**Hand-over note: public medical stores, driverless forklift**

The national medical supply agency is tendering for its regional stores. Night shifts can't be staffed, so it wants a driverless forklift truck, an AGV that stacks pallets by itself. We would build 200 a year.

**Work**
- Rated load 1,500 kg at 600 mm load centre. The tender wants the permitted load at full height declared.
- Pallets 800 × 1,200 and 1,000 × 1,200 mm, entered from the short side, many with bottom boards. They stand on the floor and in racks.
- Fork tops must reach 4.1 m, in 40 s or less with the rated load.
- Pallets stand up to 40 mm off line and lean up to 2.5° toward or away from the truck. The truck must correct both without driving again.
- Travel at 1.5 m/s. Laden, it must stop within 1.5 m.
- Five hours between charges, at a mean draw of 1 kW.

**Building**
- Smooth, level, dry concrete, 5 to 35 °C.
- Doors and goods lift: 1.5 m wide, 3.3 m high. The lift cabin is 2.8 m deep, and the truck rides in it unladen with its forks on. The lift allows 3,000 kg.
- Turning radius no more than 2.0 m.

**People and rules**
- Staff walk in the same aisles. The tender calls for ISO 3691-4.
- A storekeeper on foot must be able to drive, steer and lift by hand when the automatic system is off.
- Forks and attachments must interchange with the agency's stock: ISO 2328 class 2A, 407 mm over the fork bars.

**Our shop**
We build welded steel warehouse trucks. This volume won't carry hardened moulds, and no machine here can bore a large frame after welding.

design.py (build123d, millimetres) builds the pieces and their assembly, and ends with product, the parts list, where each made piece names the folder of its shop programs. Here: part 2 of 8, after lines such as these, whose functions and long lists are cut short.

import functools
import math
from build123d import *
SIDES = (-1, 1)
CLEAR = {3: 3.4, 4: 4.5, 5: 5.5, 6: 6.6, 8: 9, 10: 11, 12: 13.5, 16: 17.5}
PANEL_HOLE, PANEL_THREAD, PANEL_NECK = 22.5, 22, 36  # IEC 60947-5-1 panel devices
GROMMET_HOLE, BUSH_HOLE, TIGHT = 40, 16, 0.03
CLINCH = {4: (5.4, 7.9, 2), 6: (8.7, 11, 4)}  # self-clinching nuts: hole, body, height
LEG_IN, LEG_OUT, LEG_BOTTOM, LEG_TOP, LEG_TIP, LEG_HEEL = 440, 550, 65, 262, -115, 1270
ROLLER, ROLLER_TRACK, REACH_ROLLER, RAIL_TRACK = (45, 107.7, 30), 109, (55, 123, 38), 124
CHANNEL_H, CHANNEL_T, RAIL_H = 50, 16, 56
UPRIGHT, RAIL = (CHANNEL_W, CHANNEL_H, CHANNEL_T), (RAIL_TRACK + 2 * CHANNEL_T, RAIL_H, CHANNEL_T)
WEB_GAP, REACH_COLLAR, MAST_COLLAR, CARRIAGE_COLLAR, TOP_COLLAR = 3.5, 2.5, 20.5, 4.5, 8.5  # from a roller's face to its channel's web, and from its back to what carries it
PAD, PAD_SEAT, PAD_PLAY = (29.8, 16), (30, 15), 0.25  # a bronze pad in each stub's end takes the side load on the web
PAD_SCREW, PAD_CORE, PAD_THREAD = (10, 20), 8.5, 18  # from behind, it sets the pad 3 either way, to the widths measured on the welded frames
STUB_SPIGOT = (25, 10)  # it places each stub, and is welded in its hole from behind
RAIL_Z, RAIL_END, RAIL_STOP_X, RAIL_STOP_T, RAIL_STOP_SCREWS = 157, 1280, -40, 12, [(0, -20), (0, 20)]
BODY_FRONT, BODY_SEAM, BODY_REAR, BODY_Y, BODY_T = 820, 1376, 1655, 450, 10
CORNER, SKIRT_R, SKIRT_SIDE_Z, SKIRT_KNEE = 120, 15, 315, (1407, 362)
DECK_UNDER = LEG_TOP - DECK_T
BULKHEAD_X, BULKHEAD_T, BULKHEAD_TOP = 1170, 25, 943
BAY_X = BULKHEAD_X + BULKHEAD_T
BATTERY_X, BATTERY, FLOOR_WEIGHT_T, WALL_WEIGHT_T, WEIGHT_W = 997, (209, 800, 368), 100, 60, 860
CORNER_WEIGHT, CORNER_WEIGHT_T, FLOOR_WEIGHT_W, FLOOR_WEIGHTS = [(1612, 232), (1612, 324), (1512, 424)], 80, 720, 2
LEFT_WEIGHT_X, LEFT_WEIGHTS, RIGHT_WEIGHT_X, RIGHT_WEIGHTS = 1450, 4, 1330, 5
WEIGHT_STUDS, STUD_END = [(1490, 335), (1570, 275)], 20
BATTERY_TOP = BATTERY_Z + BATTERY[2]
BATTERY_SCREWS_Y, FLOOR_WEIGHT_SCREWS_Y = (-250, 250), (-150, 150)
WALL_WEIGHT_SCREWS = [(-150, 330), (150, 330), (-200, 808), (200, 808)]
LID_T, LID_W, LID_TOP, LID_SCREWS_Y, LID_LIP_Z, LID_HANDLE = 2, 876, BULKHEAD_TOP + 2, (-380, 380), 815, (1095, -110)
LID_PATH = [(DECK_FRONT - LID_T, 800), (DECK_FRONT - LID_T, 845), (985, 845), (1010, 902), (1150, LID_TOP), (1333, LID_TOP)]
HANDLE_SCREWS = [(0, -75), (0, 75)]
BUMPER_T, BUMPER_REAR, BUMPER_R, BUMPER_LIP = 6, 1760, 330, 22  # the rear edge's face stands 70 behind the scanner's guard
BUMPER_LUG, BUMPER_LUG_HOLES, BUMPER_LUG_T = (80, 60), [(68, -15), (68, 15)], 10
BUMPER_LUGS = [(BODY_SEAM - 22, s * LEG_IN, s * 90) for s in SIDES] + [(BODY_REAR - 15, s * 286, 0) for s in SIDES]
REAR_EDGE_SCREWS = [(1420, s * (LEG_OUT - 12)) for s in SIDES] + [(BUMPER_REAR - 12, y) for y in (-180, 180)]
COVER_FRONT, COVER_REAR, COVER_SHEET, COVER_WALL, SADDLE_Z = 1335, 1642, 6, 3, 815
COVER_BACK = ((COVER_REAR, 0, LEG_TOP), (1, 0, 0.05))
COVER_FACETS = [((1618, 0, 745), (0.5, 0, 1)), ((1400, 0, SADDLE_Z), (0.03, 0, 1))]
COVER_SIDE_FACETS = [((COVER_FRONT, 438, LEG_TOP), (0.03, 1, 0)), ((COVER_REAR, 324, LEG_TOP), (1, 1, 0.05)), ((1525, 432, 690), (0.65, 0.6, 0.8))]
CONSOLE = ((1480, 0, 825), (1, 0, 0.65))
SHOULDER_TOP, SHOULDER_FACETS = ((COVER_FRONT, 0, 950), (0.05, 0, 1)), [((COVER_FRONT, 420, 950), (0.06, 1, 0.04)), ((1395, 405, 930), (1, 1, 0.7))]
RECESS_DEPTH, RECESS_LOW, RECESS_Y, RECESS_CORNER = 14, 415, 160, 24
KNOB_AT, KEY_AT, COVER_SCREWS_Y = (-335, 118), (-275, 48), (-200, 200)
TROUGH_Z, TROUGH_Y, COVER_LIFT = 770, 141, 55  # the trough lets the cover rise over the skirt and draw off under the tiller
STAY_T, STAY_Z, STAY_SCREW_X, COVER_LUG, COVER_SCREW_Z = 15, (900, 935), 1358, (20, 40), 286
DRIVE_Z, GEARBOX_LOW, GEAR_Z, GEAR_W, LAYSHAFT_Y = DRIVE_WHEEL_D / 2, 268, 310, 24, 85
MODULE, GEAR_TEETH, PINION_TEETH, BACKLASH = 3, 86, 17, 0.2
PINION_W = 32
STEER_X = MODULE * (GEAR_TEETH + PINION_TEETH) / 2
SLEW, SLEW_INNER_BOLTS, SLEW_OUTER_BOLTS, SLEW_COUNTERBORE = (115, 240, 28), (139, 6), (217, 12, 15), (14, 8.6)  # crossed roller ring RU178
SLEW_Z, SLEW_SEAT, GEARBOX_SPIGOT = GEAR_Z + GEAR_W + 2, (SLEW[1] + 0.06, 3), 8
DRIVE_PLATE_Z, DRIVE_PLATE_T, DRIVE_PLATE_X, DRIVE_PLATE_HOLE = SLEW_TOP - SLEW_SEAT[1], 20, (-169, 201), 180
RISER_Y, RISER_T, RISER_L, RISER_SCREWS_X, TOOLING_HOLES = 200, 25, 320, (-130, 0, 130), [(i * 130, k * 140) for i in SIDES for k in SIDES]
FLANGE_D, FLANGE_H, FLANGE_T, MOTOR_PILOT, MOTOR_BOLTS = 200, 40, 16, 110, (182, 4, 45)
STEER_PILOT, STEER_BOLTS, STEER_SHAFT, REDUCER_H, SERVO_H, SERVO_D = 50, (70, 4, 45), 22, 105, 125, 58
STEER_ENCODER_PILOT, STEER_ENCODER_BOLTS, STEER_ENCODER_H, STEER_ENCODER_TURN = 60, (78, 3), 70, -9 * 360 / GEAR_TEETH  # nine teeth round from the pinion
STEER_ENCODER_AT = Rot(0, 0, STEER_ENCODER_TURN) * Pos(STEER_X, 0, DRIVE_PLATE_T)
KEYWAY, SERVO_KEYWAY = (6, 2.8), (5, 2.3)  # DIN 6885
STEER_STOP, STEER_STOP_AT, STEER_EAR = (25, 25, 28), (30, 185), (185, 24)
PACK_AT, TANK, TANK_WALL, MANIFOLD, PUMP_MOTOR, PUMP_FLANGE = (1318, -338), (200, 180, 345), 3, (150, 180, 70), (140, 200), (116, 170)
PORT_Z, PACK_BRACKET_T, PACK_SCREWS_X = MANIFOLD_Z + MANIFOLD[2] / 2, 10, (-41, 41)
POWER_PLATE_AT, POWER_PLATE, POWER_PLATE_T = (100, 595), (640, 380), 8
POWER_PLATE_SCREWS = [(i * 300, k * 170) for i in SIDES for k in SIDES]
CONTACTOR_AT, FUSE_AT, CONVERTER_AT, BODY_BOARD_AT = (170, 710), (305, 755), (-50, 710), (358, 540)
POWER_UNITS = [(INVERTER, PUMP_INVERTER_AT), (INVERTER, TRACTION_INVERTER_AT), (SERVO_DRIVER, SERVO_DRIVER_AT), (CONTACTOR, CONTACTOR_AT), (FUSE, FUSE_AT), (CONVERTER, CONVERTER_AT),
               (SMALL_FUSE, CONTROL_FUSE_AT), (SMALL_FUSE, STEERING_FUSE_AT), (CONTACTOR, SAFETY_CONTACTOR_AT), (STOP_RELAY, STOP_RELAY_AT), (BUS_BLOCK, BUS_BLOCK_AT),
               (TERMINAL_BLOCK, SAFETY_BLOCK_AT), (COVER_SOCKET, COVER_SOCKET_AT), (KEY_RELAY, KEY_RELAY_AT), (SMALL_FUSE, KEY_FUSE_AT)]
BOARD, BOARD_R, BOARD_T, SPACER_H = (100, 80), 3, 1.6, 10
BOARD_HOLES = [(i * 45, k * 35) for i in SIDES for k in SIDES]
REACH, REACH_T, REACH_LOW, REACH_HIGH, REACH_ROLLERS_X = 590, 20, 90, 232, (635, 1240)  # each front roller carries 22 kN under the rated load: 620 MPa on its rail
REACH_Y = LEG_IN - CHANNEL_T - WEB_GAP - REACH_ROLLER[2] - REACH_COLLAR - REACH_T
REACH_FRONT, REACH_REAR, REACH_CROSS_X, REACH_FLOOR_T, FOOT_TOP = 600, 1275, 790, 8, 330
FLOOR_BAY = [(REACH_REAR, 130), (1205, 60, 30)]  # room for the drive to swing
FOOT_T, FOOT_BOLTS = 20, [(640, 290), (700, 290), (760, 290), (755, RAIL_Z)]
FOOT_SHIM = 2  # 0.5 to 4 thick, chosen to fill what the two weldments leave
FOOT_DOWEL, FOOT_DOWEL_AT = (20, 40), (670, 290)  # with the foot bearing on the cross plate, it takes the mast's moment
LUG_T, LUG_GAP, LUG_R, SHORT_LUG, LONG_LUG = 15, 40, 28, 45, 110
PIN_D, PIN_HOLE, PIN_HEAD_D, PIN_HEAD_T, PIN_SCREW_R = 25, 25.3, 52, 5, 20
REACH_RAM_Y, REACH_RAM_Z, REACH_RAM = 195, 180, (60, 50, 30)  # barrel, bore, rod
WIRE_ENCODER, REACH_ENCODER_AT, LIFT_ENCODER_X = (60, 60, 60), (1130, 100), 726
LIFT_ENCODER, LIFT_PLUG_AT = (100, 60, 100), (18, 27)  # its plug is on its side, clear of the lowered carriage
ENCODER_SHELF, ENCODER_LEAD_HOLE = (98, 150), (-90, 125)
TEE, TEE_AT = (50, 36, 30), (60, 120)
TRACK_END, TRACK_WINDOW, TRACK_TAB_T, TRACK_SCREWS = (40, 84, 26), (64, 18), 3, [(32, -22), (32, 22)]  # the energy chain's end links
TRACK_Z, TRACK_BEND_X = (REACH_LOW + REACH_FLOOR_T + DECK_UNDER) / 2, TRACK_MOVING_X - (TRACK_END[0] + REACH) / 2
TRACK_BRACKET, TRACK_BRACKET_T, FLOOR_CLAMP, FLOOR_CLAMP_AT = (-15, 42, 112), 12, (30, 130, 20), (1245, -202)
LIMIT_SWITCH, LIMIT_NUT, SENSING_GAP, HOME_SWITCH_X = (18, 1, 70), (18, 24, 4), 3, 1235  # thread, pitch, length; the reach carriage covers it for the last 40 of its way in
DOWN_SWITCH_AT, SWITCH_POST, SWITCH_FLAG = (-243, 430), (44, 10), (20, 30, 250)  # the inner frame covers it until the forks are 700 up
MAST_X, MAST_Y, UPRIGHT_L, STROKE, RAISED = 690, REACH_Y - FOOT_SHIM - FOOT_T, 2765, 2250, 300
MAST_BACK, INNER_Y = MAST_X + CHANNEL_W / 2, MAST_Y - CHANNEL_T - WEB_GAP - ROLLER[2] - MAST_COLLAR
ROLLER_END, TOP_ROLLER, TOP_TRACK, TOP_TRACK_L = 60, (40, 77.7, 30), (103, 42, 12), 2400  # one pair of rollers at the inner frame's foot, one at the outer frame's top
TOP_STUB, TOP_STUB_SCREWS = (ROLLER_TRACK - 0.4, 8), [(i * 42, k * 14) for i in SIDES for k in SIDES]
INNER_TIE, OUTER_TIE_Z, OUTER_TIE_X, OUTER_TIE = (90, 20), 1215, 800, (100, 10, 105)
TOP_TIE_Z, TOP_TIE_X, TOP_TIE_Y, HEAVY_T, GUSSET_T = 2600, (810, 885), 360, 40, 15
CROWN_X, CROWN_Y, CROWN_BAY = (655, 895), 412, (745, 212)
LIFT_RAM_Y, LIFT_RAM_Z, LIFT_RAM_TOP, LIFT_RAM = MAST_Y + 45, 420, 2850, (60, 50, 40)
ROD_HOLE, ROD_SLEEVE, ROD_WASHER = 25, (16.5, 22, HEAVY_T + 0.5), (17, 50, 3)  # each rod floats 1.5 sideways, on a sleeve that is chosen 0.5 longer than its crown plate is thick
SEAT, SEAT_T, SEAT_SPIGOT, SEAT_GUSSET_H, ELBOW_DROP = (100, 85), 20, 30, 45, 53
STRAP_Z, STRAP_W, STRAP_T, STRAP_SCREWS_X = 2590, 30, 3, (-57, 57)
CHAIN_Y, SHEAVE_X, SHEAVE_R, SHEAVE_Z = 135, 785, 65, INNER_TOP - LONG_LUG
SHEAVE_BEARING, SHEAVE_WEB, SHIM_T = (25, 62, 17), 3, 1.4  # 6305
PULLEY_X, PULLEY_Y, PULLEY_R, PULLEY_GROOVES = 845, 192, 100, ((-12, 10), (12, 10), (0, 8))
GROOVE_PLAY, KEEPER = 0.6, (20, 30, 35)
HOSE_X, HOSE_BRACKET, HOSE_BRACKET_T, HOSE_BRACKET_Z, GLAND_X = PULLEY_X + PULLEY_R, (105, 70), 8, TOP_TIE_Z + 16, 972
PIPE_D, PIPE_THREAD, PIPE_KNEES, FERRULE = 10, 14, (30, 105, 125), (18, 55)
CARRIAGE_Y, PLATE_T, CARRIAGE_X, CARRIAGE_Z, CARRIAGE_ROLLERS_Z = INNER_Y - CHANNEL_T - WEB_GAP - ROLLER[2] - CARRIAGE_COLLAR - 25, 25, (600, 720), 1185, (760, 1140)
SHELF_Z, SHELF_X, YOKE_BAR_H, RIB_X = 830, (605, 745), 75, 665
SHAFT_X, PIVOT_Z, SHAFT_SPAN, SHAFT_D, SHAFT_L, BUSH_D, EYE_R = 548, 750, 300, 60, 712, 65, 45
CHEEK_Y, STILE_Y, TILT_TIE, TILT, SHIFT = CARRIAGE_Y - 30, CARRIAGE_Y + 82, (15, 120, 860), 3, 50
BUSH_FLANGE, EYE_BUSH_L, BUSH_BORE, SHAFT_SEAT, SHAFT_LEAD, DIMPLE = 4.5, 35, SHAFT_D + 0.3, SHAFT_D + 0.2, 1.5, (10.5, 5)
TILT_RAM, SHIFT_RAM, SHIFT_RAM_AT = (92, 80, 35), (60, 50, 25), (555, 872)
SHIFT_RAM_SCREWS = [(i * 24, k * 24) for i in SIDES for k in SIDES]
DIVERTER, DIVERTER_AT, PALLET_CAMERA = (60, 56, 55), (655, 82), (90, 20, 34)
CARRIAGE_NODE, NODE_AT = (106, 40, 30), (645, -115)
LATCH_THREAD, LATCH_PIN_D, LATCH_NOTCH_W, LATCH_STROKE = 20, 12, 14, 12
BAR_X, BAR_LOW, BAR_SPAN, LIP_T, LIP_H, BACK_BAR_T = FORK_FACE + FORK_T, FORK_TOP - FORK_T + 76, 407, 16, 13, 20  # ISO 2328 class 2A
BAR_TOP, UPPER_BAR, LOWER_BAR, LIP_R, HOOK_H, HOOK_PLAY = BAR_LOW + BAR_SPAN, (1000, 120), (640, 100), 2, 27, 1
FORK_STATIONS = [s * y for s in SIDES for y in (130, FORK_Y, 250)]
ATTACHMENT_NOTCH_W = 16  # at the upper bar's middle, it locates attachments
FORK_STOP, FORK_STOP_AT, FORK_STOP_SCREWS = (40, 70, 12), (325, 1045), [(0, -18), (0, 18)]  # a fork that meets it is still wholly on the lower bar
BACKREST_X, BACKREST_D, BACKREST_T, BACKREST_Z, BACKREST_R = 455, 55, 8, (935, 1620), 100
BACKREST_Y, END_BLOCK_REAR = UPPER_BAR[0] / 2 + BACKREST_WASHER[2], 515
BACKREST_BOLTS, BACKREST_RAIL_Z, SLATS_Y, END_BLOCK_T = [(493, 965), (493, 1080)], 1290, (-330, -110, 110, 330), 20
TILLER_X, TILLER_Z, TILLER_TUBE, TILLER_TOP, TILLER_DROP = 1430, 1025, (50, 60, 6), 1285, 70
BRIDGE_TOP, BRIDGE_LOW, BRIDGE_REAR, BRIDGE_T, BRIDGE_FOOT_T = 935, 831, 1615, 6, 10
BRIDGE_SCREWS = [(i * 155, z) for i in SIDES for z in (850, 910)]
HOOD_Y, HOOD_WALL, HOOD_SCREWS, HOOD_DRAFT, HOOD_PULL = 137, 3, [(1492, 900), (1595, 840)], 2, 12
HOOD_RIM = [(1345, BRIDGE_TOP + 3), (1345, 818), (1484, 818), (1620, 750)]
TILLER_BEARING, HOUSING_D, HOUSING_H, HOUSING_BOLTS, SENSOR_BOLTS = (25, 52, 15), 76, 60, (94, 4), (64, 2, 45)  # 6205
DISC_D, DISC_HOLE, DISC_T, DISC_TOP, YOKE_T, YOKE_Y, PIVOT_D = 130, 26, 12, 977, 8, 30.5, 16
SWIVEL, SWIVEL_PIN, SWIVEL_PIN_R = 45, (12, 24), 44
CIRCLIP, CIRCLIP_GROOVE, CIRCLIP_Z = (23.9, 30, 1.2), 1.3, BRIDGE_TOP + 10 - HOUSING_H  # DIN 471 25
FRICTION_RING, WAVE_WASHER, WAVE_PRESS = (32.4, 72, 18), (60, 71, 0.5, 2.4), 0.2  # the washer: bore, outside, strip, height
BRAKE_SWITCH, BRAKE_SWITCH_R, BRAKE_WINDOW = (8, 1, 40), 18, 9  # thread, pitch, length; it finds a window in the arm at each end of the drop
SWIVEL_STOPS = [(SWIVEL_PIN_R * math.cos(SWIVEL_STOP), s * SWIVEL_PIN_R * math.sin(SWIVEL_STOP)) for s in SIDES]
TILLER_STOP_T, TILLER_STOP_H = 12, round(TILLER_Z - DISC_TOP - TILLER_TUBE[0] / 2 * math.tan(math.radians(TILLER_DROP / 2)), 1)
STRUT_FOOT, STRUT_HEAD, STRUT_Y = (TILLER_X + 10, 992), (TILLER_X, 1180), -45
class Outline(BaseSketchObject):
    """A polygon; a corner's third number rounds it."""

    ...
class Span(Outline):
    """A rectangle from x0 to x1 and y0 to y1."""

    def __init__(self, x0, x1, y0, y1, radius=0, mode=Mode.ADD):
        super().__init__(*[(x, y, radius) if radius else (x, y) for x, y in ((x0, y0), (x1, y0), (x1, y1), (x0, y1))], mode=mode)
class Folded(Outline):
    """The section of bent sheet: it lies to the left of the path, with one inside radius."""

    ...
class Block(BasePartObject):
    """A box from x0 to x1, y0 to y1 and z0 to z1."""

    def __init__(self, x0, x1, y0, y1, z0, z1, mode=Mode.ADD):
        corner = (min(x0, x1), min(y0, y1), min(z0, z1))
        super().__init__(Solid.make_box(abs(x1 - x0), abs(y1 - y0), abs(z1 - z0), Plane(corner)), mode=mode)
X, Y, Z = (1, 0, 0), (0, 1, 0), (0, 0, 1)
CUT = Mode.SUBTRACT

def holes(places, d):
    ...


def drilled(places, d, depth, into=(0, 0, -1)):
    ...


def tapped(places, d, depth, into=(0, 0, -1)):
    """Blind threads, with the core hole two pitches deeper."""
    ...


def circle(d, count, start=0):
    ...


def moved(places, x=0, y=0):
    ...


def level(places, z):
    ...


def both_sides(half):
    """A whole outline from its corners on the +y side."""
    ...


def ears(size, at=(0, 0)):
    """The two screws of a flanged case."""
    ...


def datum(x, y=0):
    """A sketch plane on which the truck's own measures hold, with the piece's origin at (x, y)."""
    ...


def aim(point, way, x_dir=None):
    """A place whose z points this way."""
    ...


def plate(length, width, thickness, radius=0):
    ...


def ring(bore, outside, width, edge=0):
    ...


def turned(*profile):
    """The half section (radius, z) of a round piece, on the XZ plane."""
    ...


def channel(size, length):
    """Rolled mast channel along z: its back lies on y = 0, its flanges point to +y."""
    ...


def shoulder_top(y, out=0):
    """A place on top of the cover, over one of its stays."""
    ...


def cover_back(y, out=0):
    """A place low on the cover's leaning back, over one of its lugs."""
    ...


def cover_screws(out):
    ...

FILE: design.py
def make_cover_stay():
    """Origin: the middle of its pad, under the cover's shoulder."""
    (x, _, z), slope, root, (low, high) = shoulder_top(0, -COVER_WALL).position, SHOULDER_TOP[1][0], BAY_X + BRIDGE_FOOT_T, STAY_Z
    with BuildPart() as piece:
        with BuildSketch(datum(x, z)):
            Outline((root, low), (x + 14, low + 20, 5), (x + 14, z - 14 * slope, 2), (x - 14, z + 14 * slope, 2), (x - 14, high, 4), (root, high))
        extrude(amount=STAY_T)
        tapped([(0, 0, STAY_T / 2)], 6, 12, (-slope, -1, 0))
    return piece.part


def make_cover_lug():
    """Origin: the middle of its leaning face, inside the cover's back."""
    (length, height), lean, low = COVER_LUG, COVER_BACK[1][2], LEG_TOP - cover_back(0, -COVER_WALL).position.Z
    with BuildPart() as piece:
        with BuildSketch():
            Outline((-length, low), (-lean * low, low), (-lean * (low + height), low + height, 2), (-length, low + height, 8))
        extrude(amount=STAY_T)
        drilled([(0, 0, STAY_T / 2)], 6, length + 1, (-1, -lean, 0))
    return piece.part


def make_riser():
    height = DRIVE_PLATE_Z - LEG_TOP
    with BuildPart() as piece:
        Block(-RISER_L / 2, RISER_L / 2, -RISER_T / 2, RISER_T / 2, 0, height)
        tapped([(x, 0, height) for x in RISER_SCREWS_X], 12, 24)
    return piece.part


def make_steering_stop():
    with BuildPart() as piece:
        Box(*STEER_STOP, align=(Align.CENTER, Align.CENTER, Align.MIN))
    return piece.part


def make_floor_counterweight():
    with BuildPart() as piece:
        with BuildSketch():
            RectangleRounded(BATTERY[0], FLOOR_WEIGHT_W, 15)
        extrude(amount=FLOOR_WEIGHT_T)
        tapped([(0, y, 0) for y in FLOOR_WEIGHT_SCREWS_Y], 16, 28, Z)
    return piece.part


def make_wall_counterweight():
    with BuildPart() as piece:
        with BuildSketch(datum(0, LEG_TOP)):
            Span(-WEIGHT_W / 2, WEIGHT_W / 2, LEG_TOP + 12, BATTERY_TOP, 8)
        extrude(amount=WALL_WEIGHT_T)
        tapped([(y, z - LEG_TOP, WALL_WEIGHT_T) for y, z in WALL_WEIGHT_SCREWS], 16, 26)
        tapped([(y, BATTERY_TOP - LEG_TOP, WALL_WEIGHT_T / 2) for y in BATTERY_SCREWS_Y], 10, 20, (0, -1, 0))
    return piece.part


def corner_weight(s, front):
    """Stacked beside the drive, these plates keep 500 kg on the drive end when the rated load is reached out."""
    (rear, inner), _, (_, outer) = CORNER_WEIGHT
    with BuildPart() as piece:
        with BuildSketch(datum(rear, s * inner)):
            Outline(*[(x, s * y, 10) for x, y in ((front, inner), *CORNER_WEIGHT, (front, outer))])
            holes([(x, s * y) for x, y in WEIGHT_STUDS], CLEAR[16])
        extrude(amount=CORNER_WEIGHT_T)
    return piece.part


def make_left_counterweight():
    return corner_weight(-1, LEFT_WEIGHT_X)


def make_right_counterweight():
    return corner_weight(1, RIGHT_WEIGHT_X)


def lid_slope():
    """The handle's place on the lid's sloping face."""
    (x, y), ((x0, z0), (x1, z1)) = LID_HANDLE, LID_PATH[3:5]
    return aim((x, y, z0 + (x - x0) * (z1 - z0) / (x1 - x0)), (z0 - z1, 0, x1 - x0), (x1 - x0, 0, z1 - z0))


def make_battery_lid():
    """Origin: on its top, over the middle of the bulkhead."""
    x0 = BULKHEAD_X + BULKHEAD_T / 2
    with BuildPart() as piece:
        with BuildSketch(Plane.XZ):
            Folded(moved(LID_PATH[::-1], -x0, -LID_TOP), LID_T, 2 * LID_T)
        extrude(amount=LID_W / 2, both=True)
        drilled([(0, y, 0) for y in LID_SCREWS_Y], CLEAR[6], LID_T)
        drilled([(LID_PATH[0][0] - x0, y, LID_LIP_Z - LID_TOP) for y in LID_SCREWS_Y], CLEAR[6], LID_T, X)
        with BuildSketch(Plane(Pos(-x0, 0, -LID_TOP) * lid_slope())):
            RectangleRounded(62, 122, 8)
            with Locations(*HANDLE_SCREWS):
                Circle(CLINCH[4][0] / 2)
        extrude(amount=-LID_T, mode=CUT)
    return piece.part


def make_bumper_lug():
    with BuildPart() as piece:
        with BuildSketch():
            Span(0, BUMPER_LUG[0], -BUMPER_LUG[1] / 2, BUMPER_LUG[1] / 2, 4)
            holes(BUMPER_LUG_HOLES, 8)
        extrude(amount=BUMPER_LUG_T)
    return piece.part


def bumper_screws():
    return [tuple((Pos(x, y) * Rot(0, 0, turn) * Pos(*hole)).position)[:2] for x, y, turn in BUMPER_LUGS for hole in BUMPER_LUG_HOLES]


def make_bumper_carrier():
    gap, start = 2, LEG_HEEL + 24
    with BuildPart() as piece:
        with BuildSketch(datum(BODY_REAR)):
            Outline(*both_sides([(start, LEG_OUT - gap), (BUMPER_REAR - gap, LEG_OUT - gap, BUMPER_R - gap)]))
            Outline(*both_sides([(start, LEG_OUT - 18), (start + LEG_OUT - 18 - BODY_Y - 5 - gap, BODY_Y + 5 + gap, 10), (BODY_REAR - CORNER - 2, BODY_Y + 5 + gap, 30), (BODY_REAR + 3 + gap, BODY_Y - CORNER, 30)]), mode=CUT)
            holes(bumper_screws(), CLEAR[8])
            holes(REAR_EDGE_SCREWS, CLEAR[6])
        extrude(amount=BUMPER_T)
    return piece.part


def facet_body(facets, radius, inset):
    """A smooth convex body inside these facets; inset gives the parallel surface within it."""
    with BuildPart() as body:
        Block(1100, 1900, -700, 700, 100, 1200)
        for point, way in facets:
            split(bisect_by=Plane(point, z_dir=way).offset(-radius), keep=Keep.BOTTOM)
        offset(amount=radius - inset, kind=Kind.ARC)
    return body.part


def paired(facets):
    return [((p[0], s * p[1], p[2]), (n[0], s * n[1], n[2])) for p, n in facets for s in SIDES]


def creases(body):
    """The edges where two faces meet at an angle, behind and above the cover's trimmed rim."""
    normals = {}
    for face in body.faces():
        for edge in face.edges():
            normals.setdefault(edge, []).append(face.normal_at(edge @ 0.5))
    return [edge for edge, ways in normals.items() if ways[0].get_angle(ways[-1]) > 1 and (edge @ 0.5).X > COVER_FRONT and (edge @ 0.5).Z > LEG_TOP]


@functools.cache
def cover_body(inset):
    """The rear cover's skin, filled: the tub, two shoulders with the trough between them, and the sunk rear panel."""
    (x, _, z), (_, _, lean) = COVER_BACK
    floor = x - RECESS_DEPTH - lean * (RECESS_LOW - z)
    flanks = [((floor, RECESS_Y, RECESS_LOW), (-1, 0.8, -0.13)), ((floor, RECESS_Y - RECESS_CORNER, RECESS_LOW), (-1, 0.55, -0.6))]
    with BuildPart() as body:
        add(facet_body([COVER_BACK, *COVER_FACETS, *paired(COVER_SIDE_FACETS)], 24, inset))
        add(facet_body([CONSOLE, SHOULDER_TOP, *paired(SHOULDER_FACETS), ((0, 0, 640), (0, 0, -1)), ((1490, 0, 0), X)], 20, inset))
        add(facet_body([((floor, 0, RECESS_LOW), (-1, 0, -lean)), ((floor, 0, RECESS_LOW), (-1, 0, -0.8)), *paired(flanks)], 20, -inset), mode=CUT)
        Block(COVER_FRONT - 15, BODY_REAR, -BODY_Y, BODY_Y, LEG_TOP - 50, 1000, mode=Mode.INTERSECT)
        fillet([edge for edge in creases(body.part) if edge.center().X < CONSOLE[0][0] + 60], 7 + inset)
        add(facet_body([((1400, 0, TROUGH_Z), (-0.03, 0, -1)), *paired([((COVER_FRONT, TROUGH_Y, TROUGH_Z), (-0.05, 1, 0))])], 12, -inset), mode=CUT)
        fillet(creases(body.part), 14 - inset)
    return body.part


def console(y, rise, depth=0):
    """A place on the sloping face of the cover's left shoulder."""
    face = Plane(CONSOLE[0], Y, CONSOLE[1])
    return Location(face) * Pos(y, rise, -depth)


def make_rear_cover():
    """Origin: on the floor under the middle of its front edge."""
    with BuildPart() as piece:
        with Locations((-COVER_FRONT, 0, 0)):
            add(cover_body(0))
            add(cover_body(COVER_WALL), mode=CUT)
            Block(COVER_FRONT, BODY_REAR, -BODY_Y, BODY_Y, LEG_TOP + 0.2, 1000, mode=Mode.INTERSECT)
            drilled([console(*KNOB_AT, -1), console(*KEY_AT, -1)], PANEL_HOLE, COVER_WALL + 2)
            drilled(cover_screws(1), 8, COVER_WALL + 2)
    return piece.part


def make_power_plate():
    with BuildPart() as piece:
        with BuildSketch(datum(*POWER_PLATE_AT)):
            with Locations(POWER_PLATE_AT):
                RectangleRounded(*POWER_PLATE, 8)
            holes(moved(POWER_PLATE_SCREWS, *POWER_PLATE_AT), CLEAR[8])
            holes([screw for size, at in POWER_UNITS for screw in ears(size, at)], 5)
            holes(moved(BOARD_HOLES, *BODY_BOARD_AT), 3)
        extrude(amount=POWER_PLATE_T)
    return piece.part


def make_pack_bracket():
    """It stands out from the bulkhead and carries the power pack by its manifold. Origin: on the bulkhead, level with the screws."""
    half, end = MANIFOLD[2] / 2, PACK_AT[0] - BAY_X + PACK_SCREWS_X[1] + 25
    with BuildPart() as piece:
        with BuildSketch():
            Outline((0, half), (end, half, 10), (end, -half, 10), (0, -4 * half))
            holes([(PACK_AT[0] - BAY_X + x, 0) for x in PACK_SCREWS_X], CLEAR[10])
        extrude(amount=PACK_BRACKET_T)
    return piece.part


def make_io_board():
    with BuildPart() as piece:
        with BuildSketch():
            RectangleRounded(*BOARD, BOARD_R)
            holes(BOARD_HOLES, 3.2)
        extrude(amount=BOARD_T)
    return piece.part


# Drive and steering


def teeth(count):
    """An involute wheel of 20 degrees, with a tooth on +x."""
    pitch, angle = MODULE * count / 2, math.radians(20)
    base, root, tip = pitch * math.cos(angle), pitch - 1.25 * MODULE, pitch + MODULE
    involute = lambda a: math.tan(a) - a
    half = lambda r: (math.pi * MODULE / 2 - BACKLASH) / (2 * pitch) + involute(angle) - involute(math.acos(min(base / r, 1)))
    polar = lambda r, a: Vector(r * math.cos(a), r * math.sin(a))
    foot, edges = max(base, root), []
    radii = [foot + (tip - foot) * (k / 4) ** 1.5 for k in range(5)]
    for k in range(count):
        a, b = 2 * math.pi * k / count, 2 * math.pi * (k + 1) / count
        edges += [Edge.make_spline([polar(r, a + s * half(r)) for r in radii]) for s in SIDES]
        edges += [Edge.make_line(polar(root, a + s * half(foot)), polar(foot, a + s * half(foot))) for s in SIDES if foot > root]
        edges.append(Edge.make_three_point_arc(polar(tip, a - half(tip)), polar(tip, a), polar(tip, a + half(tip))))
        edges.append(Edge.make_three_point_arc(polar(root, a + half(foot)), polar(root, (a + b) / 2), polar(root, b - half(foot))))
    return Face(Wire(edges))


def steering_gear_blank():
    r, tip = SLEW[0] / 2 + 0.02, MODULE * (GEAR_TEETH + 2) / 2
    return turned((r + 1, 0), (tip, 0), (tip, GEAR_W), (82, GEAR_W), (82, GEAR_W + 2), (r + 1, GEAR_W + 2), (r, GEAR_W + 1), (r, 1))


def make_steering_gear():
    with BuildPart() as piece:
        revolve(steering_gear_blank(), Axis.Z)
        extrude(teeth(GEAR_TEETH), GEAR_W + 2, Z, mode=Mode.INTERSECT)
        drilled(circle(*SLEW_INNER_BOLTS), CLEAR[8], GEAR_W + 2, Z)
    return piece.part


def steering_pinion_blank():
    r, tip = STEER_SHAFT / 2, MODULE * (PINION_TEETH + 2) / 2
    return turned((r + 0.5, 0), (tip, 0), (tip, PINION_W), (r + 0.5, PINION_W), (r, PINION_W - 0.5), (r, 0.5))


def make_steering_pinion():
    with BuildPart() as piece:
        revolve(steering_pinion_blank(), Axis.Z)
        extrude(teeth(PINION_TEETH), PINION_W, Z, mode=Mode.INTERSECT)
        Block(0, STEER_SHAFT / 2 + KEYWAY[1], -KEYWAY[0] / 2, KEYWAY[0] / 2, 0, PINION_W, mode=CUT)
    return piece.part


def make_drive_plate():
    with BuildPart() as piece:
        with BuildSketch():
            Span(*DRIVE_PLATE_X, -RISER_Y - RISER_T, RISER_Y + RISER_T, 12)
            holes([(0, 0)], DRIVE_PLATE_HOLE)
            holes([(STEER_X, 0)], STEER_PILOT)
            holes(circle(*SLEW_OUTER_BOLTS), 8)
            holes(TOOLING_HOLES, CLEAR[8])
            holes(moved(circle(*STEER_BOLTS), STEER_X), CLEAR[6])
            holes([(x, s * (RISER_Y + RISER_T / 2)) for x in RISER_SCREWS_X for s in SIDES], CLEAR[12])
        extrude(amount=DRIVE_PLATE_T)
        drilled([(0, 0)], *SLEW_SEAT, Z)
        drilled([STEER_ENCODER_AT.position], STEER_ENCODER_PILOT, DRIVE_PLATE_T)
        with Locations(STEER_ENCODER_AT):
            tapped(circle(*STEER_ENCODER_BOLTS), 4, 10)
    return piece.part


def make_motor_flange():
    """One stepped bore centres it on the gearbox's spigot and takes the motor's pilot."""
    r, boss, rim, under = MOTOR_PILOT / 2 + 0.02, 82, FLANGE_D / 2, FLANGE_H - FLANGE_T
    seat, depth = SLEW[0] / 2 + 0.02, GEARBOX_SPIGOT + 1
    with BuildPart() as piece:
        revolve(turned((seat + 1, 0), (boss - 1, 0), (boss, 1), (boss, under), (rim, under), (rim, FLANGE_H - 1), (rim - 1, FLANGE_H), (r + 1, FLANGE_H), (r, FLANGE_H - 1),
                       (r, depth), (seat, depth), (seat, 1)), Axis.Z)
        drilled(level(circle(*SLEW_INNER_BOLTS), FLANGE_H), CLEAR[8], FLANGE_H)
        drilled(level(circle(*SLEW_INNER_BOLTS), FLANGE_H), 15, FLANGE_T)
        drilled(level(circle(*MOTOR_BOLTS), FLANGE_H), 8, FLANGE_T)
    return piece.part


# Reach carriage and mast


def make_reach_side_plate():
    with BuildPart() as piece:
        with BuildSketch(datum(MAST_X, RAIL_Z)):
            Outline((REACH_FRONT, REACH_LOW, 15), (REACH_REAR, REACH_LOW, 15), (REACH_REAR, REACH_HIGH, 15), (850, REACH_HIGH, 20), (812, FOOT_TOP, 15), (REACH_FRONT, FOOT_TOP, 45))
            holes(FOOT_BOLTS, CLEAR[16])
            holes([(x, RAIL_Z) for x in REACH_ROLLERS_X], STUB_SPIGOT[0])
            holes([FOOT_DOWEL_AT], FOOT_DOWEL[0] - TIGHT)
        extrude(amount=REACH_T)
    return piece.part


def make_reach_cross_plate():
    with BuildPart() as piece:
        with BuildSketch(datum(0, REACH_LOW)):
            Span(-REACH_Y, REACH_Y, REACH_LOW, REACH_HIGH)
            holes(ears(TEE, TEE_AT), 5)
            holes([ENCODER_LEAD_HOLE], GROMMET_HOLE)
        extrude(amount=REACH_T)
    return piece.part


def make_reach_floor():
    """It shields the energy chain from below, and carries the lines from the chain's moving end."""
    front = REACH_CROSS_X + REACH_T
    with BuildPart() as piece:
        with BuildSketch(datum(front)):
            Outline(*both_sides([(front, REACH_Y), (REACH_REAR, REACH_Y), *FLOOR_BAY]))
        extrude(amount=REACH_FLOOR_T)
    return piece.part


def make_chain_bracket():
    """One hangs from the deck and one stands on the reach carriage's floor. Origin: the middle of the end link that it carries."""
    (front, rear, height), foot = TRACK_BRACKET, TRACK_Z - DECK_UNDER
    with BuildPart() as piece:
        with BuildSketch():
            Outline((front, foot), (rear, foot), (rear, foot + height, 8), (front, foot + height, 8))
            holes(TRACK_SCREWS, 5)
        extrude(amount=TRACK_BRACKET_T)
    return piece.part


def make_switch_post():
    """It stands on the reach carriage's cross plate. Origin: the switch's axis."""
    half, foot = SWITCH_POST[0] / 2, REACH_HIGH - DOWN_SWITCH_AT[1]
    with BuildPart() as piece:
        with BuildSketch():
            Outline((-half, foot), (half, foot), (half, half, 10), (-half, half, 10))
            holes([(0, 0)], LIMIT_SWITCH[0])
        extrude(amount=SWITCH_POST[1])
    return piece.part


def make_switch_flag():
    """It carries the face of the lowest inner tie on up the upright."""
    return plate(*SWITCH_FLAG)


def make_encoder_shelf():
    length, width = ENCODER_SHELF
    with BuildPart() as piece:
        with BuildSketch(datum(LIFT_ENCODER_X)):
            Outline(*both_sides([(REACH_CROSS_X - length, width / 2, 8), (REACH_CROSS_X, width / 2)]))
            holes([(LIFT_ENCODER_X, y) for y, _ in ears(LIFT_ENCODER)], 5)
        extrude(amount=REACH_FLOOR_T)
    return piece.part


def pad_bore(back, end):
    """The inside of a stub's half section: the thrust pad's recess, and the core hole of the screw that sets it."""
    seat, floor = PAD_SEAT[0] / 2, end - PAD_SEAT[1]
    return [(seat + 0.5, end), (seat, end - 0.5), (seat, floor), (PAD_CORE / 2, floor), (PAD_CORE / 2, back)]


def pad_thread(back, end):
    """The screw's thread, and the way for its key from behind."""
    r, clear, step = PAD_SCREW[0] / 2, CLEAR[PAD_SCREW[0]] / 2, end - PAD_SEAT[1] - PAD_THREAD
    return turned((0, back), (clear, back), (clear, step), (r, step + 0.3), (r, end), (0, end))


def stub_blank(roller, collar):
    r, length, spigot, depth = roller[0] / 2 + 0.01, collar + roller[2] - 1, STUB_SPIGOT[0] / 2 - 0.03, STUB_SPIGOT[1]
    rim = roller[0] / 2 + 5.5
    return turned((spigot - 1, -depth), (spigot, 1 - depth), (spigot, 0), (rim, 0), (rim, collar), (r, collar), (r, length - 1), (r - 1, length), *pad_bore(-depth, length))


def roller_stub(roller, collar):
    with BuildPart() as piece:
        revolve(stub_blank(roller, collar), Axis.Z)
        revolve(pad_thread(-STUB_SPIGOT[1], collar + roller[2] - 1), Axis.Z, mode=CUT)
    return piece.part


def make_reach_roller_stub():
    return roller_stub(REACH_ROLLER, REACH_COLLAR)


def make_mast_roller_stub():
    return roller_stub(ROLLER, MAST_COLLAR)


def make_roller_stub():
    return roller_stub(ROLLER, CARRIAGE_COLLAR)


def top_stub_blank():
    r, rim, flange, length = TOP_ROLLER[0] / 2 + 0.01, TOP_STUB[0] / 2, TOP_STUB[1], TOP_COLLAR + TOP_ROLLER[2] - 1
    return turned((rim - 1, 0), (rim, 1), (rim, flange), (r + 5, flange), (r + 5, TOP_COLLAR), (r, TOP_COLLAR), (r, length - 1), (r - 1, length), *pad_bore(0, length))


def make_top_roller_stub():
    """Its flange fits between the outer upright's flanges, which take the roller's load; it is screwed in, with its pad set, once the inner frame stands."""
    with BuildPart() as piece:
        revolve(top_stub_blank(), Axis.Z)
        drilled(TOP_STUB_SCREWS, 8, TOP_STUB[1], Z)
        revolve(pad_thread(0, TOP_COLLAR + TOP_ROLLER[2] - 1), Axis.Z, mode=CUT)
    return piece.part


def make_thrust_pad():
    """It slides on the greased web."""
    r, length = PAD[0] / 2, PAD[1]
    with BuildPart() as piece:
        revolve(turned((0, 0), (r, 0), (r, length - 1), (r - 2, length), (0, length)), Axis.Z)
    return piece.part


def lug(length):
    """A clevis cheek: the pin is at the origin, the welded end at -x."""
    with BuildPart() as piece:
        with BuildSketch():
            Span(-length, 0, -LUG_R, LUG_R)
            Circle(LUG_R)
            holes([(0, 0)], PIN_HOLE)
            holes([(-PIN_SCREW_R, 0)], 6)
        extrude(amount=LUG_T)
    return piece.part


def make_short_lug():
    return lug(SHORT_LUG)


def make_long_lug():
    return lug(LONG_LUG)


def make_reach_lug():
    """A cheek of the reach cylinder's rear clevis, which leads the thrust into the deck. Origin: the pin."""
    deck, toe = DECK_UNDER - REACH_RAM_Z, -120
    with BuildPart() as piece:
        with BuildSketch():
            Outline((SHORT_LUG, -LUG_R), (SHORT_LUG, deck), (toe, deck), (toe, deck - 15, 5), (-LUG_R, LUG_R, 6), (-LUG_R, -LUG_R, 25))
            holes([(0, 0)], PIN_HOLE)
            holes([(PIN_SCREW_R, 0)], 6)
        extrude(amount=LUG_T)
    return piece.part


def make_clevis_pin():
    r, head, end = PIN_D / 2, PIN_HEAD_D / 2, PIN_HEAD_T + 2 * LUG_T + LUG_GAP
    with BuildPart() as piece:
        revolve(turned((0, 0), (head - 0.5, 0), (head, 0.5), (head, PIN_HEAD_T), (r, PIN_HEAD_T), (r, end - 1), (r - 1, end), (0, end)), Axis.Z)
        drilled([(-PIN_SCREW_R, 0)], CLEAR[6], PIN_HEAD_T, Z)
    return piece.part


def make_upright():
    """One jig drills all four; the drilled end is the inner frame's foot and the outer frame's top."""
    with BuildPart() as piece:
        add(channel(UPRIGHT, UPRIGHT_L))
        drilled([(0, 0, ROLLER_END)], STUB_SPIGOT[0], CHANNEL_T, Y)
        drilled([(x, 0, ROLLER_END + z) for x, z in TOP_STUB_SCREWS], CLEAR[8], CHANNEL_T, Y)
    return piece.part


def make_guide_channel():
    """The top roller's track, 79 wide as rolled. A fillet of 6 along each heel welds it back to back with an inner upright."""
    with BuildPart() as piece:
        add(channel(TOP_TRACK, TOP_TRACK_L))
    return piece.part


def foot_plate(thickness, bolt_hole, dowel_hole):
    with BuildPart() as piece:
        with BuildSketch(datum(MAST_X, RAIL_Z)):
            Outline((REACH_FRONT + 5, REACH_LOW), (REACH_CROSS_X, REACH_LOW), (REACH_CROSS_X, FOOT_TOP, 10), (REACH_FRONT + 5, FOOT_TOP, 40))
            holes(FOOT_BOLTS, bolt_hole)
            holes([FOOT_DOWEL_AT], dowel_hole)
        extrude(amount=thickness)
    return piece.part


def make_mast_foot():
    return foot_plate(FOOT_T, 16, FOOT_DOWEL[0] - TIGHT)


def make_foot_shim():
    return foot_plate(FOOT_SHIM, CLEAR[16], FOOT_DOWEL[0] + 2)


def make_outer_tie():
    height, thickness, depth = OUTER_TIE
    y = MAST_Y + thickness
    with BuildPart() as piece:
        with BuildSketch():
            Folded([(thickness - depth, -y), (thickness, -y), (thickness, y), (thickness - depth, y)], thickness, 15)
        extrude(amount=height / 2, both=True)
    return piece.part


def make_top_tie():
    front, rear = TOP_TIE_X
    with BuildPart() as piece:
        with BuildSketch(datum(MAST_BACK)):
            Outline(*both_sides([(front, INNER_Y + 6, 15), (MAST_BACK, INNER_Y + 6), (MAST_BACK, TOP_TIE_Y), (rear, TOP_TIE_Y, 20)]))
            holes([(SHEAVE_X + SHEAVE_R, s * CHAIN_Y) for s in SIDES], CLEAR[16])
        extrude(amount=HEAVY_T)
    return piece.part

def make_hose_bracket():
    """On the top tie, it holds the carriage's hoses and lead in the planes of their grooves."""
    (length, width), root = HOSE_BRACKET, TOP_TIE_X[1]
    with BuildPart() as piece:
        with BuildSketch(datum(HOSE_X)):
            Outline(*both_sides([(root, width / 2), (root + length, width / 2, 15)]))
            holes([(HOSE_X, y) for y, _ in PULLEY_GROOVES[:2]], PIPE_THREAD + 0.5)
            holes([(GLAND_X, 0)], 16)
        extrude(amount=HOSE_BRACKET_T)
    return piece.part


def make_top_gusset():
    length, height = TOP_TIE_X[1] - MAST_BACK - 12, REACH_LOW + UPRIGHT_L - TOP_TIE_Z - HEAVY_T
    with BuildPart() as piece:
        with BuildSketch():
            Outline((0, 0), (length, 0), (length, 20), (25, height), (0, height))
        extrude(amount=GUSSET_T)
    return piece.part


def make_inner_tie():
    height, thickness = INNER_TIE
    y = INNER_Y - 10
    with BuildPart() as piece:
        with BuildSketch():
            Outline((-y, height / 2), (y, height / 2), (y, -height / 2), (y - 70, -height / 2), (y - 130, -10, 120), (130 - y, -10, 120), (70 - y, -height / 2), (-y, -height / 2))
        extrude(amount=thickness)
    return piece.part


def make_crown_plate():
    """The inner frame's top plate, which the two rods carry."""
    (front, rear), (bay_x, bay_y) = CROWN_X, CROWN_BAY
    with BuildPart() as piece:
        with BuildSketch(datum(MAST_X)):
            Outline(*both_sides([(bay_x, bay_y, 30), (front, bay_y), (front, CROWN_Y, 15), (rear, CROWN_Y, 15)]))
            holes([(MAST_X, s * LIFT_RAM_Y) for s in SIDES], ROD_HOLE)
        extrude(amount=HEAVY_T)
    return piece.part


def make_cylinder_seat():
    with BuildPart() as piece:
        with BuildSketch():
            Outline((-SEAT[0] / 2, 0), (SEAT[0] / 2, 0), (SEAT[0] / 2, SEAT[1], 25), (-SEAT[0] / 2, SEAT[1], 25))
            holes([(0, LIFT_RAM_Y - MAST_Y)], SEAT_SPIGOT + 0.5)
        extrude(amount=SEAT_T)
    return piece.part


def make_seat_gusset():
    with BuildPart() as piece:
        with BuildSketch():
            Outline((0, 0), (60, 0), (60, -10), (12, -SEAT_GUSSET_H), (0, -SEAT_GUSSET_H))
        extrude(amount=BODY_T)
    return piece.part


def make_cylinder_saddle():
    with BuildPart() as piece:
        with BuildSketch():
            RectangleRounded(140, STRAP_W, 3)
            holes([(x, 0) for x in STRAP_SCREWS_X], 8)
        extrude(amount=LIFT_RAM_Y - MAST_Y - LIFT_RAM[0] / 2)
    return piece.part


def make_cylinder_strap():
    r, foot = LIFT_RAM[0] / 2, 70
    with BuildPart() as piece:
        with BuildSketch(Plane.XZ):
            with Locations((0, r)):
                Circle(r + STRAP_T)
                Circle(r, mode=CUT)
            Span(-foot, foot, -r, r, mode=CUT)
            Folded([(-foot, 0), (-r, 0), (-r, r)], STRAP_T, STRAP_T)
            Folded([(r, r), (r, 0), (foot, 0)], STRAP_T, STRAP_T)
        extrude(amount=STRAP_W / 2, both=True)
        drilled([(x, 0) for x in STRAP_SCREWS_X], CLEAR[8], STRAP_T, Z)
    return piece.part


def make_chain_sheave():
    _, seat, width = SHEAVE_BEARING
    s, w, tread, rim = seat / 2 - 0.01, 2 * width + SHEAVE_WEB, SHEAVE_R - 8, SHEAVE_R + 5
    with BuildPart() as piece:
        revolve(turned((s + 1, 0), (rim - 1, 0), (rim, 1), (rim, 6), (tread, 6), (tread, w - 6), (rim, w - 6), (rim, w - 1), (rim - 1, w), (s + 1, w), (s, w - 1), (s, w - width), (s - 3, w - width), (s - 3, width), (s, width), (s, 1)), Axis.Z)
    return piece.part


def make_chain_keeper():
    """Close over a sheave, it keeps a slack chain between the rims."""
    return plate(*KEEPER)


def make_hose_pulley():
    """Its rims run close under the crown plate, which keeps the lines in their grooves."""
    w = LUG_GAP - 1
    with BuildPart() as piece:
        add(ring(PIN_D + 0.2, 2 * PULLEY_R + 12, w, 0.5))
        for y, d in PULLEY_GROOVES:
            with Locations((0, 0, (w - d - GROOVE_PLAY) / 2 + y)):
                add(ring(2 * PULLEY_R - d, 2 * PULLEY_R + 20, d + GROOVE_PLAY), mode=CUT)
    return piece.part


# Carriage, tilt frame and fork frame


def make_carriage_plate():
    (front, rear), nose = CARRIAGE_X, SHAFT_X - EYE_R
    with BuildPart() as piece:
        with BuildSketch(datum(SHAFT_X, PIVOT_Z)):
            Outline((nose, PIVOT_Z - EYE_R, 30), (rear, PIVOT_Z - EYE_R, 20), (rear, CARRIAGE_Z, 20), (front, CARRIAGE_Z), (front, SHELF_Z - 10, 20), (nose, PIVOT_Z + EYE_R - 8, 25))
            holes([(SHAFT_X, PIVOT_Z)], BUSH_D)
            holes([(MAST_X, z) for z in CARRIAGE_ROLLERS_Z], STUB_SPIGOT[0])
        extrude(amount=PLATE_T)
    return piece.part


def make_carriage_shelf():
    with BuildPart() as piece:
        with BuildSketch(datum(SHELF_X[0])):
            Span(*SHELF_X, -CARRIAGE_Y, CARRIAGE_Y)
            holes([(SHEAVE_X - SHEAVE_R, s * CHAIN_Y) for s in SIDES], CLEAR[16])
            holes(ears(DIVERTER, DIVERTER_AT) + [(NODE_AT[0], NODE_AT[1] + y) for y, _ in ears(CARRIAGE_NODE)], 5)
        extrude(amount=PLATE_T)
    return piece.part


def make_carriage_bar():
    return plate(2 * CARRIAGE_Y, YOKE_BAR_H, PLATE_T)


def make_tilt_cheek():
    at = (SHIFT_RAM_AT[0] - SHAFT_X, SHIFT_RAM_AT[1] - PIVOT_Z)
    with BuildPart() as piece:
        with BuildSketch():
            Span(-EYE_R, EYE_R, -EYE_R, SHAFT_SPAN + EYE_R, 25)
            holes([(0, 0), (0, SHAFT_SPAN)], SHAFT_SEAT)
            holes([at], SHIFT_RAM[2] + 5)
            holes(moved(SHIFT_RAM_SCREWS, *at), CLEAR[10])
        extrude(amount=PLATE_T)
        drilled([(0, -EYE_R, PLATE_T / 2)], 10, EYE_R, Y)
        drilled([(0, SHAFT_SPAN + EYE_R, PLATE_T / 2)], 10, EYE_R, (0, -1, 0))
    return piece.part


def make_tilt_tie():
    return plate(2 * CHEEK_Y, TILT_TIE[1], TILT_TIE[0])


def make_guide_shaft():
    """The cheeks' set screws stand in its two dimples."""
    with BuildPart() as piece:
        Cylinder(SHAFT_D / 2, SHAFT_L)
        chamfer(piece.edges().filter_by(GeomType.CIRCLE), SHAFT_LEAD)
        drilled([(SHAFT_D / 2, 0, s * (CHEEK_Y + PLATE_T / 2)) for s in SIDES], *DIMPLE, (-1, 0, 0))
    return piece.part


def make_stile():
    front = BAR_X + LIP_T + BACK_BAR_T - SHAFT_X
    with BuildPart() as piece:
        with BuildSketch():
            Outline((front, -EYE_R + 8), (front + 10, -EYE_R), (EYE_R, -EYE_R, 25), (EYE_R, SHAFT_SPAN + EYE_R, 25), (front, SHAFT_SPAN + EYE_R))
            holes([(0, 0), (0, SHAFT_SPAN)], BUSH_D)
            holes([(SHIFT_RAM_AT[0] - SHAFT_X, SHIFT_RAM_AT[1] - PIVOT_Z)], CLEAR[12])
        extrude(amount=PLATE_T)
    return piece.part


def bar(length, height, thickness, edge=0):
    """Flat bar along y, standing on z = 0 with its front face on x = 0."""
    with BuildPart() as piece:
        with BuildSketch(Plane.XZ):
            Span(0, thickness, 0, height, edge)
        extrude(amount=length / 2, both=True)
    return piece.part


def make_upper_fork_bar():
    with BuildPart() as piece:
        add(bar(*UPPER_BAR, LIP_T, LIP_R))
        with Locations(*[(0, y, UPPER_BAR[1]) for y in FORK_STATIONS]):
            Block(0, LIP_T, -LATCH_NOTCH_W / 2, LATCH_NOTCH_W / 2, -LIP_H, 0, mode=CUT)
        Block(0, LIP_T, -ATTACHMENT_NOTCH_W / 2, ATTACHMENT_NOTCH_W / 2, UPPER_BAR[1] - LIP_H, UPPER_BAR[1], mode=CUT)
        drilled([(0, s * y, z + UPPER_BAR[1] - BAR_TOP) for s in SIDES for y, z in moved(FORK_STOP_SCREWS, *FORK_STOP_AT)], 12, LIP_T, X)
    return piece.part


def make_fork_stop():
    """Screwed to the upper bar once the forks hang, it keeps them from sliding off the lower bar (ISO 3691-1)."""
    with BuildPart() as piece:
        with BuildSketch():
            RectangleRounded(*FORK_STOP[:2], 4)
            holes(FORK_STOP_SCREWS, CLEAR[12])
        extrude(amount=FORK_STOP[2])
    return piece.part


def make_lower_fork_bar():
    return bar(*LOWER_BAR, LIP_T, LIP_R)


def make_upper_back_bar():
    return bar(UPPER_BAR[0] - 2 * END_BLOCK_T, UPPER_BAR[1] - LIP_H - 10, BACK_BAR_T)


def make_lower_back_bar():
    with BuildPart() as piece:
        add(bar(LOWER_BAR[0], LOWER_BAR[1] - LIP_H, BACK_BAR_T))
        tapped([(BACK_BAR_T / 2, y, LOWER_BAR[1] - LIP_H) for y, _ in ears(PALLET_CAMERA)], 5, 10)
    return piece.part


def make_end_block():
    with BuildPart() as piece:
        with BuildSketch(datum(BAR_X + LIP_T, BAR_TOP)):
            Outline((BAR_X + LIP_T, BAR_TOP - LIP_H), (BAR_X + LIP_T, BACKREST_Z[0] + 5, 8), (END_BLOCK_REAR, BACKREST_Z[0] + 5, 15), (END_BLOCK_REAR, BAR_TOP - LIP_H, 8))
            holes(BACKREST_BOLTS, 12)
        extrude(amount=END_BLOCK_T)
    return piece.part


def make_backrest_hoop():
    y, height = BACKREST_Y + BACKREST_T, BACKREST_Z[1] - BACKREST_Z[0]
    with BuildPart() as piece:
        with BuildSketch(Plane.YZ):
            Folded([(y, 0), (y, height), (-y, height), (-y, 0)], BACKREST_T, BACKREST_R)
        extrude(amount=BACKREST_D)
        drilled([(x - BACKREST_X, -y, z - BACKREST_Z[0]) for x, z in BACKREST_BOLTS], CLEAR[12], 2 * y, Y)
    return piece.part


def make_backrest_rail():
    return plate(BACKREST_D, 2 * BACKREST_Y, BACKREST_T)


def make_backrest_slat():
    return plate(BACKREST_D - 10, BACKREST_Z[1] - BACKREST_RAIL_Z - 2 * BACKREST_T, BACKREST_T)


# Tiller


def hood_side(s, x, z, depth=0):
    """A place on the hood's drafted side, or at a depth under it."""
    lean = math.radians(HOOD_DRAFT)
    return aim((x, s * (HOOD_Y - depth / math.cos(lean) - (z - HOOD_RIM[1][1]) * math.tan(lean)), z), (0, s * math.cos(lean), math.sin(lean)), X)


def hood_screws(out):
    return [hood_side(s, x, z) * Pos(0, 0, out) for s in SIDES for x, z in HOOD_SCREWS]


def make_tiller_bridge():
    """Origin: on its top, at the tiller's axis. Its flanges lean as the hood's sides do."""
    path = [(hood_side(s, 0, z, HOOD_WALL).position.Y, z - BRIDGE_TOP) for s, z in ((1, BRIDGE_LOW), (1, BRIDGE_TOP), (-1, BRIDGE_TOP), (-1, BRIDGE_LOW))]
    with BuildPart() as piece:
        with BuildSketch(Plane.YZ.offset(BAY_X + BRIDGE_FOOT_T - TILLER_X)):
            Folded(path, BRIDGE_T, 8)
        extrude(amount=BRIDGE_REAR - BAY_X - BRIDGE_FOOT_T)
        drilled([(0, 0)], HOUSING_D + 0.5, BRIDGE_T)
        drilled(circle(*HOUSING_BOLTS), 6, BRIDGE_T)
        with Locations((-TILLER_X, 0, -BRIDGE_TOP)):
            drilled(hood_screws(0), 6, 2 * BRIDGE_T)
    return piece.part


def make_bridge_foot():
    with BuildPart() as piece:
        with BuildSketch(datum(0, BRIDGE_TOP)):
            Span(COVER_SCREWS_Y[0] - STAY_T, COVER_SCREWS_Y[1] + STAY_T, BRIDGE_LOW - 5, BRIDGE_TOP + 5, 4)
            holes(BRIDGE_SCREWS, 10)
        extrude(amount=BRIDGE_FOOT_T)
    return piece.part


def make_tiller_housing():
    """Origin: under its flange."""
    s, r, width, top, low = TILLER_BEARING[1] / 2 - 0.01, HOUSING_D / 2, TILLER_BEARING[2], 10, 10 - HOUSING_H
    with BuildPart() as piece:
        revolve(turned((s + 1, low), (r - 1, low), (r, low + 1), (r, 0), (55, 0), (55, top - 1), (54, top), (s + 1, top), (s, top - 1), (s, top - width), (s - 2.5, top - width), (s - 2.5, low + width), (s, low + width), (s, low + 1)), Axis.Z)
        drilled(circle(*HOUSING_BOLTS), CLEAR[6], top, Z)
        drilled(SWIVEL_STOPS, SWIVEL_PIN[0] - TIGHT, top, Z)
        tapped(level(circle(*SENSOR_BOLTS), low), 4, 10, Z)
    return piece.part


def tiller_spindle_blank():
    r, seat, spigot = TILLER_BEARING[0] / 2 + 0.005, BRIDGE_TOP + 10 - DISC_TOP, DISC_HOLE / 2 - 0.2
    low = seat - HOUSING_H - 22
    return turned((6, low), (r - 1, low), (r, low + 1), (r, seat), (16, seat), (16, -DISC_T), (spigot, -DISC_T), (spigot, -1), (spigot - 1, 0), (6, 0))


def make_tiller_spindle():
    """Origin: on top of the disc. The tiller's lead runs through it, and a circlip under the lower bearing holds it down."""
    with BuildPart() as piece:
        revolve(tiller_spindle_blank(), Axis.Z)
        with Locations((0, 0, CIRCLIP_Z - CIRCLIP_GROOVE - DISC_TOP)):
            add(ring(*CIRCLIP[:2], CIRCLIP_GROOVE), mode=CUT)
    return piece.part


def make_tiller_disc():
    with BuildPart() as piece:
        with BuildSketch():
            Circle(DISC_D / 2)
            holes([(0, 0)], DISC_HOLE)
            holes([(SWIVEL_PIN_R, 0)], SWIVEL_PIN[0] - TIGHT)
        extrude(amount=DISC_T)
    return piece.part


def make_friction_ring():
    """The wave washer presses it on the housing with 200 N: 1.5 N m against the swivel."""
    (bore, outside, height), relief, spigot = FRICTION_RING, TILLER_BEARING[1] / 2 + 2, WAVE_WASHER[0] / 2 - 0.3
    r, rim = bore / 2, outside / 2
    with BuildPart() as piece:
        revolve(turned((relief, 0), (rim, 0), (rim, height), (spigot, height), (spigot, height + 1), (r + 0.5, height + 1), (r, height + 0.5), (r, 1), (relief, 1)), Axis.Z)
    return piece.part


def brake_window(s):
    """Where the brake switch sees the arm: upright for s = 1, fully lowered for s = -1."""
    half = math.radians(TILLER_DROP / 2)
    return s * BRAKE_SWITCH_R * math.sin(half), BRAKE_SWITCH_R * math.cos(half)


def make_tiller_yoke():
    """Origin: the tiller's pivot."""
    low = DISC_TOP - TILLER_Z
    with BuildPart() as piece:
        with BuildSketch():
            Outline((-45, low), (45, low), (45, low + 12), (0, 90, 30), (-45, low + 12))
            holes([(0, 0)], PIVOT_D - TIGHT)
            holes([brake_window(1)], BRAKE_SWITCH[0])
            holes([(STRUT_FOOT[0] - TILLER_X, STRUT_FOOT[1] - TILLER_Z)], 6)
        extrude(amount=YOKE_T)
    return piece.part


def make_tiller_stop():
    """The arm meets its front face when upright, and its top edge when lowered."""
    return plate(2 * YOKE_Y, TILLER_STOP_H, TILLER_STOP_T)


def tube(size, low, high):
    """Rectangular tube along z, with the corners of a cold-formed section."""
    width, depth, wall = size
    with BuildPart() as piece:
        with BuildSketch(Plane.XY.offset(low)):
            RectangleRounded(width, depth, 2 * wall)
            RectangleRounded(width - 2 * wall, depth - 2 * wall, wall, mode=CUT)
        extrude(amount=high - low)
    return piece.part
